**Hand-over note: tooth extraction key for museum and teaching use**

I visited a supplier to dental schools and medical museums. They want a working tooth key, the dentist's hand tool of about 1800: a cross handle turned like a door key, a rest that bears on the gum, and a swinging hook that catches the tooth and tips it out sideways. Lecturers will use it on jaw models with rubber gums, never on patients. They expect to take 200 a year.

What they need:

- **Case:** it goes into their existing display case, in a recess 160 mm long and 110 mm wide.
- **Mass:** no more than 120 g, ready to use.
- **Effort:** a firm twist of 5 N m, either way, on model teeth 7 to 11 mm wide. Nothing may slip or stay bent.
- **Reach:** the front teeth are in the way of a back molar. Leave room for a row 40 mm long that stands 7 mm across the line about which the hand turns.
- **Feel:** the gum rest must roll, not swing about. Its centre stays within 3 mm of that line.
- **Left and right:** one key must pull to either side. The lecturer changes it over in front of the class, without tools and with a push or pull of no more than 10 N. The hook must not come loose during a pull.
- **Upkeep:** parts that wear can be replaced with a screwdriver.
- **Look:** dark metalwork and a pale, carved grip like bone. No animal material, because the keys cross borders.

It lives indoors, dry, is handled with bare hands and gets an occasional wipe of oil. It is not sterilised. No product standard applies, and apart from the case it fits nothing else.

This is a premium piece. Buyers will pay for finish and for a mechanism that works, but it is a repeat product, not a one-off commission.

**Design reasoning**

## What a 5 N m twist does to the hook

The hand applies a pure couple. At the working end it becomes two equal forces: the hook pulls the tooth, and the gum rest (the bolster) pushes back. Their size depends on the arm between them.

I hang the claw on a pivot 10 mm above the bolster's centre, with its points 20.1 mm from the pivot. On a 10 mm molar the line of pull passes 5.8 mm from the contact on the gum, so the force is 5,000 / 5.8 = 860 N. That is the design load for claw, pivot and bolster. Narrower teeth shorten the arm and raise the force, which I return to in the check.

## Getting past the front teeth, and changing sides

| Choice | Option | At the brief's limits | Result |
|---|---|---|---|
| Shaft | Straight, raised over the teeth | A 6.8 mm rod over a 7 mm row puts the rest 10.4 mm off the turning line; 3 mm is allowed | Rejected |
| | Cranked, with a foot that drops back | Rest 2 mm off the line | Chosen |
| Claw pivot | Screw through the claw's eye | Needs a screwdriver in front of the class | Rejected |
| | Loose pull-out pin | No tool, but a small part to drop | Rejected |
| | Captive spring bolt | One thumb; only the hook comes off | Chosen |
| Handle | Solid steel | About 22 cm³ × 7.85 = 170 g, over the limit alone | Rejected |
| | Acetal on a steel tang | About 32 g with its plugs | Chosen |

The crank rises 12 mm. Under the rod there is at least 8.3 mm of room over a length of 41 mm.

## A bolt inside the rod that carries the torque

The bolt slides in a 3.4 mm bore in the 6.8 mm rod. A stud joins it to a thumb plate on top, through a slot 2.1 mm wide. The slot weakens the rod, so I keep it narrow. Taken as an open tube with a 1.7 mm wall, the shear is 3 × 5,000 / (13.9 × 1.7²) = 370 MPa. Steel at 44 HRC yields in shear at about 710 MPa. The slot's ends are worse: I estimate 710 MPa equivalent stress against a yield of 1,230 MPa, still to be tested.

The claw's pull acts across the bolt, so it cannot push the bolt open. The 2.9 mm pin enters the outer cheek by 2.7 mm, of which 1.9 mm is at full diameter. Drawn back 6 mm, its tip is 0.3 mm clear of the claw's gap.

The spring has 13 working coils of 0.4 mm wire, at about 0.9 N/mm. Compressed 3 mm when shut and 9 mm when drawn, it gives 2.7 and about 8 N.

The claw is flat and symmetrical across its thickness, so it lifts out and turns over for the other side.

## The hook's throat

The throat lies furthest from the line of pull, 13.5 mm at mid-section. There the claw is 5 mm wide and 4.3 mm deep. Bending gives 860 × 13.5 / 15.4 = 750 MPa. Curvature raises the inside by about 1.2, and direct pull adds 40 MPa: about 950 MPa in all. At 47 HRC the steel yields at about 1,320 MPa. I take 1,150 N as the load at which the hook starts to stay open.

## Turning steel with a plastic handle

A handle driven onto its tang would have no play, but a screwdriver could not replace it. So the square tang is 5.98 mm in a 6.00 mm hole, a sliding fit. With full contact, the peak pressure on the acetal is 5,000 / (4 × 2.7²/3 × 16.45) = 31 MPa, about half of its yield. Play moves the load toward the corners: if only the outer half of each contact bore, the peak would be 5,000 / (4 × 0.675 × 2.25 × 16.45) = 50 MPa, still below yield. A lug plate on the tang, pinned into the handle 10.3 mm from the axis, takes a share. A screw in the tang's end holds the handle on. With that screw out, the handle slides off together with its lug plate, pin and plugs; a spare handle comes with its own.

## Pieces, materials and processes at 200 a year

The shaft's crank and deep foot would waste most of a solid block, and the foot cannot be bent from 6.8 mm bar. Casting gives the shape, and machining gives the fits.

| Piece | Material | Process | What it asks of the shape |
|---|---|---|---|
| Shaft | 42CrMo4, 44 HRC | Investment cast, turned, milled, hardened, squares ground | Crank in one plane; bore 29.5 mm deep, under ten diameters |
| Handle | Ivory-coloured acetal | Turned, milled, broached | Grooves of one 60° section |
| End plugs (2) | Acetal | Turned, rings milled | Tapered spigot |
| Lug plate | S235 sheet | Laser cut, reamed, broached | Flat outline |
| Lug pin | 11SMnPb30 | Turned | Tapered tip |
| Bolster | 42CrMo4 | Milled, broached | Through square, round inside corners |
| Claw | 42CrMo4, 47 HRC | Milled, notched, hardened | Flat sides; lands on the points |
| Bolt | 42CrMo4 | Turned, tapped, hardened, ground | Plain diameters |
| Catch plate | C45 | Milled | Hollow along its slide |
| Catch stud | 42CrMo4 | Turned, slot sawn | Thread relief |
| Tang and bolster screws | C45 | Turned | M3, thread relief |
| Bolt spring | Spring steel | Coiled | Closed ends |

The steel pieces other than the spring are blackened. No finished part is bought off the shelf: the screws need wide, low heads, and the spring is coiled to size.

## Assembly from both ends

1. Slide the lug plate and then the handle onto the tang, and fit the tang screw with removable thread locker, like the other screws and the stud.
2. Press in the lug pin and both end plugs.
3. Feed the spring and the bolt into the nose. Hold the bolt in, lay on the catch plate and screw in the stud.
4. Slide the bolster onto its square and fit its screw. It is separate because the bolt's 3.2 mm body cannot pass the 3 mm hole in the cheeks.
5. Draw the bolt, drop in the claw and let go.

## Check against the brief

| Target | Verdict |
|---|---|
| Case 160 × 110 mm | Met: 141 × 98.4 mm |
| 120 g | Met: about 32 g of acetal and 68 g of steel, 100 g |
| 5 N m on teeth of 7 to 11 mm | **Missed below about 9 mm**, where the hook's throat yields; from 9 to 10 mm its points are in doubt; to be tested. That nothing slips isn't shown at any width |
| Room for 40 × 7 mm of teeth | Met: 41 × 8.3 mm |
| Rest within 3 mm of the line | Met: 2 mm |
| Change-over without tools, 10 N | No tools: met. Force to be tested: the spring takes about 8 N, and friction may use up the other 2 N |
| Hook stays on during a pull | Met: the load is square to the bolt's travel |
| Wearing parts replaceable | Met for the claw (by hand) and for bolster, bolt, spring, catch plate, stud and handle (with a screwdriver) |
| Look, no animal material | Met: blackened steel, ivory-coloured acetal |
| 200 a year, premium | Processes suit the volume; not costed |

**Thin teeth.** At 7 mm the arm shrinks to 3.3 mm, and 5 N m would put 1,500 N on the hook. The throat holds about 3.8 N m there, and the points may hold less. A stouter hook would be clumsier on every tooth, so the key must come with a second, smaller claw for teeth under 10 mm, its points close enough to the pivot to bring the arm at 7 mm back to 5.8 mm, and the force to 860 N. Its outline has to be worked out and its hold tested on teeth near 10 mm, which points so close in catch only just below the top; it is one more piece to make and to keep in the case.

**The claw's points.** If the outer two take all 860 N, I estimate 1,100 MPa in them, a margin of 1.2. They would then start to yield at about 1,030 N, which a tooth a little under 10 mm can cause. To be tested.

**Slip.** On a 10 mm molar the push on the middle of the bolster's hatching is about 25° off square, so the rest needs a friction coefficient of about tan 25.4° = 0.47 on the rubber gum. Its grip there with a trace of oil, and that of the points on the model teeth, must be proved at 5 N m on teeth of 7 to 11 mm before release; if either slides, the hatching or the points must be recut.

**The catch's snap.** Let go from full draw, the spring releases up to 32 mJ into a small stud. Its seat will bed in slightly; the wear is to be tested.

**The handle.** Its sliding fit leaves 0.01 mm a side, which lets it turn by up to 0.2° either way, or 0.2 mm at its ends. Whether the hand feels that, and whether it grows with use, is to be tested at 5 N m.

**Rust.** Blackened steel has to be kept oiled. Whether an occasional wipe is enough under bare hands, and for the bare spring in its bore, has yet to be tried.

I haven't yet put the smaller claw into the model that follows. It holds up the key's release, as the brief asks for what it cures.

design.py (build123d, millimetres) builds the pieces and their assembly, and ends with product, the parts list, where each made piece names the folder of its shop programs. Its other words: bodies: what moves as one, the first standing still; joins: how the copies of a body hold; joints: a tree, each at 0 in the pose drawn; holds_by: the pair that keeps a setting, or hand, or load; lifted: off the floor for this move; stops: copies that meet at the end of a range; springs: their two ends; order: each copy with the way it comes from, and how far; show: about six seconds of the product at work; yearly: how many are made in a year; spec: the ratings, loads, sizes and flows of such a product; aside: pushed off its place meanwhile.

FILE: design.py
"""Tooth key with a cranked shaft, a checkered cross handle and a claw on a sliding bolt.

The pieces share the key's own frame: X runs along the shaft from the handle's
middle to the head, Y along the handle, and Z the way that the crank rises.
"""
from math import asin, degrees, radians, sqrt, tan

from build123d import *


BODY_END, GRIP_END = 47.8, 20
GRIP_R, RIM_R, WAIST_R, END_R = 10, 10.4, 7.3, 9
FACET = 9.5  # axis to each plain facet
BAND = 4  # half width of a checkered band
CHECKER_PITCH, CHECKER_ANGLE, CHECKER_DEPTH = 4, 25, 0.4
VEE = 60  # included angle of all engraved lines
FRONT_SEAT, BACK_SEAT = 9, -8  # flats for lug plate and tang screw
BACK_SEAT_D, SEAT_PLAY = 10.2, 0.25
TANG_HOLE = 6  # square, broached in handle and lug plate

# End plugs
PLUG_D, PLUG_T = 17.4, 1.4
PLUG_L, PLUG_GRIP = 10, 0.08  # a spigot that is pressed into the handle
SOCKET_D, SOCKET_L, SOCKET_PILOT, SOCKET_DEPTH = 8, 12, 7.8, 19.5  # the room behind the plug takes the trapped air

# Lug plate: it slides onto the tang, and its pinned ear takes a share of the torque into the handle
LUG_T, LUG_D, LUG_NECK, LUG_Y = 1.21, 7.6, 4.5, -10.3
LUG_HUB = 11.6  # under the collar
PIN_HOLE, PIN_L, PIN_GRIP = 2, 8, 0.02  # pressed through the ear into the handle
PIN_HEAD_D, PIN_HEAD_H, PIN_DOME = 2.9, 1.1, 0.8

TANG, TANG_R, TANG_LEAD = TANG_HOLE - 0.02, 0.3, 0.5  # a sliding fit, so that the handle can be replaced, with a tapered end
TANG_END = BACK_SEAT + 0.05  # the screw nips the handle, and then seats on the tang
COLLAR_X, COLLAR_R, COLLAR_T = FRONT_SEAT + LUG_T, 6.1, 1.2
RIM_X, NOTCHES, NOTCH_DEPTH = COLLAR_X + COLLAR_T, 48, 0.3
RING_X = 42
ROD_R, ELBOW_R, CRANK = 3.4, 3.6, 12
LOWER_ELBOW, UPPER_ELBOW = 57.5, 65
NOSE_X, NOSE_R = 116.5, 2.9
FOOT = [(105, 8.5, 15.4, 3.4), (108, 8.3, 15.4, 3.4), (110.5, 7.2, 15.4, 3.4),  # x, underside, top, half width
        (112.2, 4.6, 15.4, 3.4), (113.4, 1.2, 15.3, 3.3), (114.8, -1, 15.1, 3.2)]
SQUARE_HOLE, SQUARE_L, SQUARE_R = 5, 8, 0.5  # drives the bolster
SQUARE = SQUARE_HOLE - 0.02
BORE_D, BORE_FLOOR, SLOT_W = 3.4, 87, 2.1  # narrow, as the rod round them carries all the torque

# Bolster
BOLSTER_X, BOLSTER_L, BOLSTER_Z = 118.5, 11.5, 2
BOLSTER_END = BOLSTER_X + BOLSTER_L
FLANK_R, CROWN_R, BOLSTER_W = 7, 3.7, 9.4  # an oval of four arcs
CROWN_Z = sqrt((FLANK_R - CROWN_R) ** 2 - (FLANK_R - BOLSTER_W / 2) ** 2)
BOSS = (BOLSTER_X, -1.6, 6, 3.5)  # the face of the foot that it bears on
CHEEK_R, NECK_R = 2.9, 1.7  # round neck
GAP_X, GAP_W, GAP_FLOOR = 121.9, 3, 8.4  # on this floor, the claw's eye is in line with the bolt
CHEEK_BORE, CUP_D = 3, 5
HATCH_LEAN, HATCH_PITCH, HATCH_ANGLE, HATCH_DEPTH = 18, 1.8, 40, 0.35

# Bolster screw and tang screw
BOLSTER_HEAD = (7.2, 2.6, 0.6, 1.2)  # diameter, height, dome, depth of the slot
TANG_HEAD = (10, 2, 1.2, 1)
RECESS_D, RECESS_DEPTH, DRIVER_W = 7.4, 2, 0.9
SCREW_D, SCREW_PITCH, SCREW_L = 3, 0.5, 5.5  # M3
RELIEF = 0.9  # behind each thread
SCREW_THREAD, SCREW_HOLE = 6, 7.5  # depths in square and tang

# Claw
EYE_R, CLAW_W, HOOK_W = 3.5, 2.8, 5
EYE_BORE, EYE_SINK = 3.1, 3.7  # countersunk on both sides
CLAW_X = GAP_X + GAP_W / 2
TIP_Y, TIP_Z = 9, 18
TIP_LAND, BEVEL_L, BEVEL_ANGLE = 0.5, 1.8, 40  # the points end in lands, so that they don't chip
NOTCH_X, NOTCH_L, NOTCH_LEAN = 1, 0.65, 20  # two square vees that lean back up the bevel
MIDDLE_BACK = 0.2  # the middle point is shorter, so that all three meet a round tooth
FLARE_ANGLE, FLARE_FROM, FLARE_TO = 45, 5, 17  # the claw widens in this direction, between these distances from its eye
CLAW_OPEN, CLAW_SHUT = 0, 231  # where its back and its throat meet the bolster
CLAW_GRIP = 160  # its points span a molar, about 10 mm from the bolster

# Catch
STROKE, STUD_X = 6, 102.5
BOLT_REAR, BOLT_TIP, BOLT_LEAD = 100.5, 127.6, 0.1  # a chamfer leads its rear into the bore
BOLT_SEAT, BOLT_SEAT_D = 0.9, 2  # counterbore, its floor above the axis: the stud's shoulder stops the bolt, not its thread
BOLT_D, BOLT_PIN = BORE_D - 0.2, CHEEK_BORE - 0.1  # the body floats, and the cheeks guide the pin
TAPER_L, TAPER_D = 0.8, 1.7  # the tip finds the claw's eye
PLATE_L, PLATE_W, PLATE_T, PLATE_X = 24, 5.2, 1.2, 101.5
PLATE_R, PLATE_HOLE = ROD_R + 0.05, 2
THUMB_LINES, THUMB_X, THUMB_PITCH, THUMB_DEPTH = 8, 104.8, 1, 0.15
STUD_SEAT, STUD_SEAT_D = 4.45, 3.4  # flat under the stud's head, above the bolt's axis
STUD_HEAD, STUD_DRIVER_W = (3.2, 1.6, 1.2, 0.7), 0.5  # a shoulder screw, so that bolt and spring can be taken out
SHOULDER_D, SHOULDER_L = PLATE_HOLE - 0.04, STUD_SEAT - BOLT_SEAT
STUD_D, STUD_PITCH, STUD_L = 1.6, 0.35, 2.4  # M1.6
SPRING_D, SPRING_WIRE, SPRING_COILS, SPRING_FREE = 3.2, 0.4, 13, 16.5
SPRING_L = BOLT_REAR - BORE_FLOOR

LOW = (Align.CENTER, Align.CENTER, Align.MIN)
HIGH = (Align.CENTER, Align.CENTER, Align.MAX)


def across(x, z=0):
    """The plane square to the shaft at x, with its origin at height z."""
    return Plane.YZ.offset(x).shift_origin((x, 0, z))


def vee_section(at, along, depth):
    """Section of an engraved line whose root is at a point."""
    plane = Plane(at, x_dir=Vector(0, 0, 1).cross(along), z_dir=along)
    half = depth * tan(radians(VEE / 2))
    return plane * Face(Wire.make_polygon([(0, 0), (half, depth), (-half, depth)]))


def checker_lines(hand):
    """Start, middle and end of each line of the upper band that slants one way."""
    slope, reach, lines = tan(radians(CHECKER_ANGLE)), GRIP_END + 1, []
    count = int((GRIP_END + BAND / slope - 1) / CHECKER_PITCH)
    for k in range(-count, count + 1):
        centre = k * CHECKER_PITCH
        y0, y1 = max(centre - BAND / slope, -reach), min(centre + BAND / slope, reach)
        spots = [(hand * slope * (y - centre), y) for y in (y0, (y0 + y1) / 2, y1)]
        lines.append([Vector(x, y, sqrt(GRIP_R**2 - x**2) - CHECKER_DEPTH) for x, y in spots])
    return lines


def border_lines():
    """The two lines that frame the upper band, a little deeper than its checkering."""
    z = sqrt(GRIP_R**2 - BAND**2) - CHECKER_DEPTH - 0.1
    return [(Vector(x, -GRIP_END - 1, z), Vector(x, GRIP_END + 1, z)) for x in (-BAND, BAND)]


def handle_outline():
    """Half of the turned outline as (length, radius), from the end face to the middle."""
    with BuildLine() as outline:
        RadiusArc((BODY_END, END_R), (BODY_END - 1.5, RIM_R), -1.5)
        RadiusArc((BODY_END - 1.5, RIM_R), (44.6, 9.8), -2.7)
        ThreePointArc((44.6, 9.8), (35, WAIST_R), (24.5, 9))
        RadiusArc((24.5, 9), (21.4, 9.4), -8)
        Polyline((21.4, 9.4), (GRIP_END + 0.8, 9.2), (GRIP_END, GRIP_R), (0, GRIP_R))
    return outline.wire()


def lug_outline(play=0):
    """The lug plate's outline; with play, that of its seat in the handle."""
    with BuildSketch() as outline:
        Circle(LUG_HUB / 2 + play)
        with Locations((LUG_Y, 0)):
            Circle(LUG_D / 2 + play)
        with Locations((LUG_Y / 2, 0)):
            Rectangle(-LUG_Y, LUG_NECK + 2 * play)
    return outline.sketch


def handle_quarter():
    """The upper quarter of the handle, with its checkered band."""
    with BuildPart() as quarter:
        with BuildSketch(Plane((0, 0, 0), x_dir=(0, 1, 0), z_dir=(1, 0, 1))):
            with BuildLine():
                add(handle_outline())
                Polyline((0, GRIP_R), (0, 0), (BODY_END, 0), (BODY_END, END_R))
            make_face()
            mirror(about=Plane.YZ)
        revolve(axis=Axis.Y, revolution_arc=90)
        families = [[Edge.make_line(*ends) for ends in border_lines()]]
        families += [[Edge.make_three_point_arc(*spots) for spots in checker_lines(hand)] for hand in (1, -1)]
        for paths in families:
            add([Solid.sweep(vee_section(p @ 0, p % 0, 2 * CHECKER_DEPTH), p) for p in paths], mode=Mode.SUBTRACT)
    return quarter.part


def make_handle():
    quarter = handle_quarter()
    with BuildPart() as handle:
        add([quarter.rotate(Axis.Y, turn) for turn in (0, 90, 180, 270)])
        # four plain facets between the bands
        with BuildSketch(Plane.XZ):
            with PolarLocations(FACET + 1, 4, start_angle=45):
                Rectangle(2, GRIP_R)
        extrude(amount=GRIP_END + 1, both=True, mode=Mode.SUBTRACT)
        # seats, tang hole and pin hole
        with BuildSketch(across(FRONT_SEAT)):
            add(lug_outline(SEAT_PLAY))
        extrude(amount=2, mode=Mode.SUBTRACT)
        with Locations(across(BACK_SEAT)):
            Cylinder(BACK_SEAT_D / 2, GRIP_R, align=HIGH, mode=Mode.SUBTRACT)
        Box(2 * GRIP_R, TANG_HOLE, TANG_HOLE, mode=Mode.SUBTRACT)
        with Locations(across(FRONT_SEAT) * Pos(LUG_Y, 0)):
            Hole(PIN_HOLE / 2, PIN_L)
        # sockets for the plugs
        with Locations(Plane.XZ.offset(BODY_END), Plane.ZX.offset(BODY_END)):
            Hole(SOCKET_D / 2, SOCKET_L)
            Hole(SOCKET_PILOT / 2, SOCKET_DEPTH)
    return handle.part


def plug_face():
    """The plug's face as (radius, height): boss, ring, dish and rim."""
    with BuildLine() as face:
        TangentArc((0, PLUG_T), (2.2, PLUG_T - 0.6), tangent=(1, 0))
        Line((2.2, PLUG_T - 0.6), (2.7, PLUG_T - 0.15))
        ThreePointArc((2.7, PLUG_T - 0.15), (3.1, PLUG_T), (3.5, PLUG_T - 0.2))
        RadiusArc((3.5, PLUG_T - 0.2), (4.3, PLUG_T - 0.55), -1.1)
        RadiusArc((4.3, PLUG_T - 0.55), (7.7, PLUG_T - 0.1), -12)
        ThreePointArc((7.7, PLUG_T - 0.1), (8.3, PLUG_T - 0.1), (PLUG_D / 2, PLUG_T - 0.6))
    return face.wire()


def shank(d, pitch, length, top=0):
    """A threaded shank as (radius, height), from its relief under a shoulder to its tip."""
    r, root = d / 2, d / 2 - 0.7 * pitch
    return [(root, top), (root, top - RELIEF), (r, top - RELIEF), (r, top - length + 0.7 * pitch), (root, top - length), (0, top - length)]


def spigot(d, length):
    """A shank that is pressed in, as (radius, height), from under its head to its tapered tip."""
    return [(d / 2, 0), (d / 2, 0.6 - length), (d / 2 - 0.25, -length), (0, -length)]


def make_end_plug():
    with BuildPart() as plug:
        with BuildSketch(Plane.XZ):
            with BuildLine():
                add(plug_face())
                Polyline((PLUG_D / 2, PLUG_T - 0.6), (PLUG_D / 2, 0), *spigot(SOCKET_D + PLUG_GRIP, PLUG_L), (0, PLUG_T))
            make_face()
        revolve(axis=Axis.Z)
    return plug.part


def make_lug_plate():
    with BuildPart() as plate:
        with BuildSketch():
            add(lug_outline())
            Rectangle(TANG_HOLE, TANG_HOLE, mode=Mode.SUBTRACT)
            with Locations((LUG_Y, 0)):
                Circle(PIN_HOLE / 2, mode=Mode.SUBTRACT)
        extrude(amount=LUG_T)
    return plate.part


def domed(d, height, dome, below):
    """A turned piece with a domed head on z = 0, and the outline below it."""
    with BuildPart() as piece:
        with BuildSketch(Plane.XZ):
            with BuildLine():
                TangentArc((0, height), (d / 2, height - dome), tangent=(1, 0))
                Polyline((d / 2, height - dome), (d / 2, 0), *below, (0, height))
            make_face()
        revolve(axis=Axis.Z)
    return piece.part


def make_lug_pin():
    return domed(PIN_HEAD_D, PIN_HEAD_H, PIN_DOME, spigot(PIN_HOLE + PIN_GRIP, PIN_L))


def slotted_screw(head, slot_w, below):
    d, height, dome, slot = head
    with BuildPart() as screw:
        add(domed(d, height, dome, below))
        with Locations((0, 0, height - slot)):
            Box(2 * d, slot_w, height, align=LOW, mode=Mode.SUBTRACT)
    return screw.part


def make_bolster_screw():
    return slotted_screw(BOLSTER_HEAD, DRIVER_W, shank(SCREW_D, SCREW_PITCH, SCREW_L))


def make_tang_screw():
    return slotted_screw(TANG_HEAD, DRIVER_W, shank(SCREW_D, SCREW_PITCH, SCREW_L))


def stud_outline():
    """The stud below its head: a shoulder that runs in the slot and is sunk in the bolt, and the thread."""
    return [(SHOULDER_D / 2, 0), (SHOULDER_D / 2, -SHOULDER_L), *shank(STUD_D, STUD_PITCH, STUD_L, -SHOULDER_L)]


def make_catch_stud():
    return slotted_screw(STUD_HEAD, STUD_DRIVER_W, stud_outline())


def foot_section(x, under, top, half):
    with BuildSketch(across(x, (under + top) / 2)) as section:
        SlotOverall(top - under, 2 * half, rotation=90)
    return section.sketch.face()


def baluster_outline():
    """Collar, neck, bead, baluster, double ring and the taper to the crank, as (x, radius)."""
    with BuildLine() as outline:
        collar = RadiusArc((RIM_X, 5.8), (14.5, 4.5), 6)
        TangentArc(collar @ 1, (18.2, 3.9), tangent=collar % 1)
        ThreePointArc((18.2, 3.9), (18.9, 4.45), (19.7, 4.3))
        swell = ThreePointArc((19.7, 4.3), (26.5, 5.2), (32, 4.55))
        TangentArc(swell @ 1, (RING_X - 1.8, 3.7), tangent=swell % 1)
        RadiusArc((RING_X - 1.8, 3.7), (RING_X - 0.7, 4.2), 1.2)
        ThreePointArc((RING_X - 0.7, 4.2), (RING_X, 4.7), (RING_X + 0.8, 4.1))
        Line((RING_X + 0.8, 4.1), (LOWER_ELBOW, ROD_R))
    return outline.wire()


def shaft_body():
    """The shaft from collar to foot, without its squares and holes."""
    with BuildPart() as body:
        with BuildSketch():
            with BuildLine():
                add(turned := baluster_outline())
                Polyline(turned @ 1, (LOWER_ELBOW, 0), (COLLAR_X, 0), (COLLAR_X, COLLAR_R), (RIM_X, COLLAR_R), turned @ 0)
            make_face()
        revolve(axis=Axis.X)
        with BuildSketch(across(COLLAR_X)):
            with PolarLocations(COLLAR_R, NOTCHES):
                RegularPolygon(NOTCH_DEPTH, 4)
        extrude(amount=COLLAR_T, mode=Mode.SUBTRACT)
        # crank: a riser with round elbows, and the straight rod
        lower, upper = Vector(LOWER_ELBOW, 0, 0), Vector(UPPER_ELBOW, 0, CRANK)
        with BuildSketch(Plane((lower + upper) / 2, x_dir=upper - lower, z_dir=(0, 1, 0))):
            SlotCenterToCenter((upper - lower).length, 2 * ELBOW_R)
            split(bisect_by=Plane.XZ)
        revolve(axis=Axis(lower, upper - lower))
        with BuildSketch(across(UPPER_ELBOW, CRANK)):
            Circle(ROD_R)
        extrude(amount=FOOT[0][0] - UPPER_ELBOW)
        # the foot drops to the bolster; the nose stands out of its slanted front
        loft([foot_section(*row) for row in FOOT])
        loft([foot_section(*FOOT[-1]), foot_section(*BOSS)])
        with Locations(across(FOOT[-1][0], CRANK)):
            Cylinder(NOSE_R, NOSE_X - FOOT[-1][0], align=LOW)
    return body.part


def stud_slot():
    """The slot whose ends stop the catch."""
    with BuildSketch() as slot:
        with Locations((STUD_X - STROKE / 2, 0)):
            SlotOverall(STROKE + SHOULDER_D, SLOT_W)
    return slot.sketch


def make_shaft():
    with BuildPart() as shaft:
        add(shaft_body())
        with BuildSketch(across(COLLAR_X)):
            RectangleRounded(TANG, TANG, TANG_R)
        extrude(amount=TANG_END + TANG_LEAD - COLLAR_X)
        extrude(shaft.faces().sort_by(Axis.X)[0], TANG_LEAD, taper=VEE / 2)
        # square for the bolster; it and the tang are tapped for their screws
        with BuildSketch(across(BOLSTER_X, BOLSTER_Z)):
            RectangleRounded(SQUARE, SQUARE, SQUARE_R)
        extrude(amount=SQUARE_L)
        with Locations(across(BOLSTER_X + SQUARE_L, BOLSTER_Z), -across(TANG_END)):
            Hole(SCREW_D / 2, SCREW_THREAD)
            Hole((SCREW_D - SCREW_PITCH) / 2, SCREW_HOLE)
        # bore for bolt and spring, and the slot that ends the stroke
        with Locations(across(BOLSTER_X, CRANK)):
            Hole(BORE_D / 2, BOLSTER_X - BORE_FLOOR)
        with BuildSketch(Plane.XY.offset(CRANK)):
            add(stud_slot())
        extrude(amount=2 * ROD_R, mode=Mode.SUBTRACT)
    return shaft.part


def bolster_outline():
    """Oval drum and round cheek, about the drum's axis."""
    with BuildSketch() as outline:
        with Locations((FLANK_R - BOLSTER_W / 2, 0)):
            Circle(FLANK_R)
        with Locations((BOLSTER_W / 2 - FLANK_R, 0)):
            Circle(FLANK_R, mode=Mode.INTERSECT)
        fillet([v for v in outline.vertices() if abs(v.X) < 0.1], CROWN_R)
        with Locations((0, CRANK - BOLSTER_Z)):
            Circle(CHEEK_R)
        # the neck, between two circles that touch drum and cheek
        span, lower, upper = CRANK - BOLSTER_Z - CROWN_Z, CROWN_R + NECK_R, CHEEK_R + NECK_R
        rise = (lower**2 - upper**2 + span**2) / (2 * span)
        right, left = [(side * sqrt(lower**2 - rise**2), CROWN_Z + rise) for side in (1, -1)]
        Polygon((0, CROWN_Z), right, (0, CRANK - BOLSTER_Z), left, align=None)
        with Locations(right, left):
            Circle(NECK_R, mode=Mode.SUBTRACT)
    return outline.sketch


def flank_plane(side):
    """Faces out from one side of the drum, with its origin on the axis of that flank."""
    origin = (BOLSTER_X + BOLSTER_L / 2, side * (BOLSTER_W / 2 - FLANK_R), BOLSTER_Z)
    return Plane(origin, x_dir=(-side, 0, 0), z_dir=(0, side, 0))


def hatch_lines(hand):
    """Straight cuts across the lower flank, in its plane; they run out at both ends."""
    half, root = sqrt(2 * FLANK_R * HATCH_DEPTH), FLANK_R - HATCH_DEPTH
    run, count = hand * half / tan(radians(HATCH_ANGLE)), int(BOLSTER_L / 2 / HATCH_PITCH)
    return [[Vector(k * HATCH_PITCH + end * run, end * half, root).rotate(Axis.X, HATCH_LEAN) for end in (-1, 1)]
            for k in range(-count, count + 1)]


def make_bolster():
    with BuildPart() as bolster:
        with BuildSketch(across(BOLSTER_X, BOLSTER_Z)):
            add(bolster_outline())
            Rectangle(SQUARE_HOLE, SQUARE_HOLE, mode=Mode.SUBTRACT)
        extrude(amount=BOLSTER_L)
        with Locations(across(BOLSTER_END, BOLSTER_Z)):
            Hole(RECESS_D / 2, RECESS_DEPTH)
        with Locations(across(BOLSTER_END, CRANK)):
            CounterSinkHole(CHEEK_BORE / 2, CUP_D / 2, BOLSTER_L, VEE)
        with Locations((CLAW_X, 0, GAP_FLOOR)):
            Box(GAP_W, BOLSTER_W, CRANK, align=LOW, mode=Mode.SUBTRACT)
        for hand in (1, -1):
            cuts = [Solid.extrude(vee_section(a, b - a, 2 * HATCH_DEPTH), b - a) for a, b in hatch_lines(hand)]
            add([flank_plane(side) * cut for side in (1, -1) for cut in cuts], mode=Mode.SUBTRACT)
    return bolster.part


def claw_outline():
    """The hook's side, about its eye: the throat curls back toward the eye, and the back is bevelled to the tip."""
    with BuildSketch() as outline:
        with BuildLine():
            curl = TangentArc((TIP_Y, TIP_Z), (16.6, 12.6), tangent=(1, 0))
            hook = TangentArc(curl @ 1, (14.6, 4.9), tangent=curl % 1)
            throat = TangentArc(hook @ 1, (0, 0.8), tangent=hook % 1)
            land = Line((TIP_Y, TIP_Z), (TIP_Y, TIP_Z + TIP_LAND))
            bevel = PolarLine(land @ 1, BEVEL_L, BEVEL_ANGLE)
            back = ThreePointArc((0, -3.3), (12, -2.2), (20, 5))
            bend = TangentArc(back @ 1, (17, 17.8), tangent=back % 1)
            TangentArc(bend @ 1, bevel @ 1, tangent=bend % 1)
            Line(back @ 0, throat @ 1)
        make_face()
        Circle(EYE_R)
        fillet(outline.vertices().sort_by_distance((EYE_R, 0.8, 0))[0], NECK_R)
    return outline.sketch


def notch_plane():
    """Square to the notches, with its origin level with their roots."""
    return Plane(Pos(0, TIP_Y + NOTCH_L, TIP_Z) * Rot(-NOTCH_LEAN, 0, 0))

def make_claw():
    with BuildPart() as claw:
        with BuildSketch(Plane.YZ):
            add(claw_outline())
        extrude(amount=HOOK_W / 2, both=True)
        with BuildSketch(Plane.XY.rotated((FLARE_ANGLE, 0, 0))):
            side = [(CLAW_W / 2, -2 * EYE_R), (CLAW_W / 2, FLARE_FROM), (HOOK_W / 2, FLARE_TO), (HOOK_W / 2, 2 * FLARE_TO)]
            Polygon(*side, *[(-x, y) for x, y in reversed(side)], align=None)
        extrude(amount=2 * FLARE_TO, both=True, mode=Mode.INTERSECT)
        with Locations(across(CLAW_W / 2), -across(-CLAW_W / 2)):
            CounterSinkHole(EYE_BORE / 2, EYE_SINK / 2, CLAW_W, 90)
        # three points
        with BuildSketch(notch_plane()):
            with Locations((NOTCH_X, -sqrt(2)), (-NOTCH_X, -sqrt(2))):
                Rectangle(2, 2, rotation=45)
            with Locations((0, MIDDLE_BACK - NOTCH_L - 0.5)):
                Rectangle(2 * NOTCH_X, 1)
        extrude(amount=3, both=True, mode=Mode.SUBTRACT)
    return claw.part


def bolt_outline(stock=0):
    """The bolt as (x, radius), from its tip to its rear; stock is left for grinding."""
    nose, body = BOLT_PIN / 2 + stock, BOLT_D / 2 + stock
    return [(BOLT_TIP, TAPER_D / 2), (BOLT_TIP - TAPER_L - stock, nose), (NOSE_X, nose), (NOSE_X, body),
            (BOLT_REAR + BOLT_LEAD + stock, body), (BOLT_REAR, BOLT_D / 2 - BOLT_LEAD)]

def make_bolt():
    with BuildPart() as bolt:
        with BuildSketch():
            Polygon((BOLT_REAR, 0), (BOLT_TIP, 0), *bolt_outline(), align=None)
        revolve(axis=Axis.X)
        with Locations((STUD_X, 0, BOLT_D / 2)):
            CounterBoreHole(STUD_D / 2, BOLT_SEAT_D / 2, BOLT_D / 2 - BOLT_SEAT)
    return bolt.part


def thumb_lines():
    """The lengthwise lines of the thumb grip, which run out over the plate's front end."""
    sides = [k * THUMB_PITCH for k in (-1.5, -0.5, 0.5, 1.5)]
    return [[Vector(x, y, sqrt((PLATE_R + PLATE_T) ** 2 - y**2) - THUMB_DEPTH) for x in (THUMB_X, PLATE_X + PLATE_L / 2)] for y in sides]


def make_catch_plate():
    top = PLATE_R + PLATE_T
    with BuildPart() as plate:
        with BuildSketch(across(PLATE_X)):
            Circle(top)
            Circle(PLATE_R, mode=Mode.SUBTRACT)
        extrude(amount=PLATE_L, both=True)
        with BuildSketch():
            with Locations((PLATE_X, 0)):
                SlotOverall(PLATE_L, PLATE_W)
        extrude(amount=2 * top, mode=Mode.INTERSECT)
        with Locations((STUD_X, 0, top)):
            CounterBoreHole(PLATE_HOLE / 2, STUD_SEAT_D / 2, top - STUD_SEAT)
        # thumb grip
        roots = [(THUMB_X + k * THUMB_PITCH, 0, top - THUMB_DEPTH) for k in range(THUMB_LINES)]
        add([Solid.revolve(vee_section(at, Vector(0, 1, 0), 2 * THUMB_DEPTH), 360, Axis.X) for at in roots], mode=Mode.SUBTRACT)
        add([Solid.extrude(vee_section(a, b - a, 2 * THUMB_DEPTH), b - a) for a, b in thumb_lines()], mode=Mode.SUBTRACT)
    return plate.part


def make_spring():
    with BuildPart() as spring:
        with BuildSketch():
            Circle(SPRING_D / 2)
            Circle(SPRING_D / 2 - SPRING_WIRE, mode=Mode.SUBTRACT)
        extrude(amount=SPRING_L)
    return spring.part


TILT = degrees(asin((RIM_R + BOLSTER_Z - CROWN_Z - CROWN_R) / BOLSTER_END))
KEY = Pos(0, 0, RIM_R) * Rot(TILT, 0, 0) * Rot(0, 0, -90)


def spot(x, y, z):
    return list((KEY * Pos(x, y, z)).position)


def way(x, y, z):
    return list(Vector(spot(x, y, z)) - Vector(spot(0, 0, 0)))


if __name__ == "__main__":
    plug = make_end_plug()
    assembly = Compound(children=[
        KEY * make_shaft(),  # Shaft-1
        KEY * make_handle(),  # Handle-1
        *[KEY * Rot(turn, 0, 0) * Pos(0, 0, BODY_END) * plug for turn in (90, -90)],  # End plug
        KEY * across(FRONT_SEAT).location * make_lug_plate(),  # Lug plate-1
        KEY * across(COLLAR_X).location * Pos(LUG_Y, 0) * make_lug_pin(),  # Lug pin-1
        KEY * (-across(BACK_SEAT)).location * make_tang_screw(),  # Tang screw-1
        KEY * make_bolster(),  # Bolster-1
        KEY * across(BOLSTER_END - RECESS_DEPTH, BOLSTER_Z).location * Rot(0, 0, -50) * make_bolster_screw(),  # Bolster screw-1
        KEY * Pos(CLAW_X, 0, CRANK) * make_claw(),  # Claw-1
        KEY * Pos(0, 0, CRANK) * make_bolt(),  # Bolt-1
        KEY * across(BORE_FLOOR, CRANK).location * make_spring(),  # Bolt spring-1
        KEY * Pos(0, 0, CRANK) * make_catch_plate(),  # Catch plate-1
        KEY * Pos(STUD_X, 0, CRANK + STUD_SEAT) * make_catch_stud(),  # Catch stud-1
    ])

BONE, IRON = "#e6cc9c plastic", "blackened steel"
FORWARD, BACK, UP = way(1, 0, 0), way(-1, 0, 0), way(0, 0, 1)
PULL, PULL_N = Vector(0, TIP_Y, TIP_Z).normalized(), 860  # the free claw pulls along the line from its eye to its tip
GUM = flank_plane(-1).from_local_coords(Vector(0, 0, FLANK_R).rotate(Axis.X, HATCH_LEAN))  # the middle of the hatching
CATCH = ["Bolt-1", "Catch plate-1", "Catch stud-1"]
SCREW = {"d": SCREW_D, "pitch": SCREW_PITCH}
SHANK = [{"male": True, **SCREW, "from": [0, 0, -RELIEF], "to": [0, 0, -SCREW_L]}]
STUD = {"d": STUD_D, "pitch": STUD_PITCH}

# A display and teaching piece: blackened steel is kept oiled, and can't be sterilised.
product = {
    "name": "Tooth key",
    "yearly": 200,
    "pieces": {
        "Shaft": {"folder": "shaft", "material": "alloy steel 42CrMo4", "finish": IRON,
                  "threads": [{"male": False, **SCREW, "from": [x, 0, z], "to": [x + depth, 0, z]}
                              for x, z, depth in ((BOLSTER_X + SQUARE_L, BOLSTER_Z, -SCREW_THREAD), (TANG_END, 0, SCREW_THREAD))]},
        "Handle": {"folder": "handle", "material": "acetal (POM)", "finish": BONE},
        "End plug": {"folder": "end_plug", "material": "acetal (POM)", "finish": BONE},
        "Lug plate": {"folder": "lug_plate", "material": "mild steel S235", "finish": IRON},
        "Lug pin": {"folder": "lug_pin", "material": "free-cutting steel 11SMnPb30", "finish": IRON},
        "Tang screw": {"folder": "tang_screw", "material": "steel C45", "finish": IRON, "threads": SHANK},
        "Bolster": {"folder": "bolster", "material": "alloy steel 42CrMo4", "finish": IRON},
        "Bolster screw": {"folder": "bolster_screw", "material": "steel C45", "finish": IRON, "threads": SHANK},
        "Claw": {"folder": "claw", "material": "alloy steel 42CrMo4", "finish": IRON},
        "Bolt": {"folder": "bolt", "material": "alloy steel 42CrMo4", "finish": IRON,
                 "threads": [{"male": False, **STUD, "from": [STUD_X, 0, BOLT_SEAT], "to": [STUD_X, 0, -BOLT_D / 2]}]},
        "Bolt spring": {"folder": "bolt_spring", "material": "spring steel", "finish": "steel"},
        "Catch plate": {"folder": "catch_plate", "material": "steel C45", "finish": IRON},
        "Catch stud": {"folder": "catch_stud", "material": "alloy steel 42CrMo4", "finish": IRON,
                       "threads": [{"male": True, **STUD, "from": [0, 0, -SHOULDER_L - RELIEF], "to": [0, 0, -SHOULDER_L - STUD_L]}]},
    },
    "bodies": {"key": ["Shaft-1"], "claw": ["Claw-1"], "catch": CATCH},
    "joins": [["Lug pin-1", "Lug plate-1", "press"], ["Lug pin-1", "Handle-1", "press"],
              ["End plug-1", "Handle-1", "press"], ["End plug-2", "Handle-1", "press"],
              # removable thread locker
              ["Tang screw-1", "Shaft-1", "glue"], ["Bolster screw-1", "Shaft-1", "glue"], ["Catch stud-1", "Bolt-1", "glue"]],
    "joints": [
        # With the catch drawn, the claw also lifts out, to be turned over for the other side; only its swing is a joint
        {"name": "claw", "type": "hinge", "on": "key", "moves": "claw", "at": spot(CLAW_X, 0, CRANK), "axis": FORWARD,
         "range": [CLAW_OPEN, CLAW_SHUT], "holds_by": "hand", "lifted": True},
        {"name": "catch", "type": "slide", "on": "key", "moves": "catch", "at": spot(STUD_X, 0, CRANK), "axis": BACK,
         "range": [0, STROKE]},
    ],
    "stops": [
        {"joint": "claw", "at": CLAW_OPEN, "between": ["Claw-1", "Bolster-1"]},
        {"joint": "claw", "at": CLAW_SHUT, "between": ["Claw-1", "Bolster-1"]},
        {"joint": "catch", "at": 0, "between": ["Catch stud-1", "Shaft-1"]},
        {"joint": "catch", "at": STROKE, "between": ["Catch stud-1", "Shaft-1"]},
    ],
    "springs": [{"copy": "Bolt spring-1", "from": ["key", spot(BORE_FLOOR, 0, CRANK)], "to": ["catch", spot(BOLT_REAR, 0, CRANK)]}],
    "order": [
        {"put": ["Shaft-1"]},
        {"put": ["Lug plate-1"], "from": BACK, "travel": 30},
        {"put": ["Handle-1"], "from": BACK, "travel": 30},
        {"put": ["Tang screw-1"], "from": BACK, "travel": 10},
        {"put": ["Lug pin-1"], "from": FORWARD, "travel": 15},
        {"put": ["End plug-1"], "from": way(0, -1, 0), "travel": 15},
        {"put": ["End plug-2"], "from": way(0, 1, 0), "travel": 15},
        {"put": ["Bolt spring-1"], "from": FORWARD, "travel": 50},
        {"put": ["Bolt-1"], "from": FORWARD, "travel": 35},
        {"put": ["Catch plate-1"], "from": UP, "travel": 10},
        {"put": ["Catch stud-1"], "from": UP, "travel": 15},  # while the bolt is held in by its tip, counterbore upward
        {"put": ["Bolster-1"], "from": FORWARD, "travel": 15},
        {"put": ["Bolster screw-1"], "from": FORWARD, "travel": 15},
        {"put": ["Claw-1"], "from": UP, "travel": 15, "aside": {copy: way(-STROKE, 0, 0) for copy in CATCH}},
    ],
    "show": [
        {"move": {"catch": STROKE}, "seconds": 1},
        {"move": {"catch": 0}, "seconds": 0.5},
        {"move": {"claw": CLAW_GRIP}, "seconds": 2},
        {"move": {"claw": CLAW_GRIP - 25}, "seconds": 0.5},
        {"move": {"claw": CLAW_GRIP}, "seconds": 0.5},
        {"move": {"claw": 0}, "seconds": 1.5},
    ],
    # On a molar the claw's line of pull passes 5.8 mm from the hatching on the gum, so 5 N m puts 860 N on both.
    # They act at once: the shaft carries their couple, and no side force.
    "spec": {"size": [2 * (BODY_END + PLUG_T), 141, None], "grams": 100,
             "loads": [{"joint": "claw", "newton_metres": 5},
                       {"on": "Claw-1", "newtons": PULL_N, "way": way(*PULL), "at": spot(CLAW_X, TIP_Y, CRANK + TIP_Z)},
                       {"on": "Bolster-1", "newtons": PULL_N, "way": way(*-PULL.rotate(Axis.X, CLAW_GRIP)), "at": spot(*GUM)}]},
}
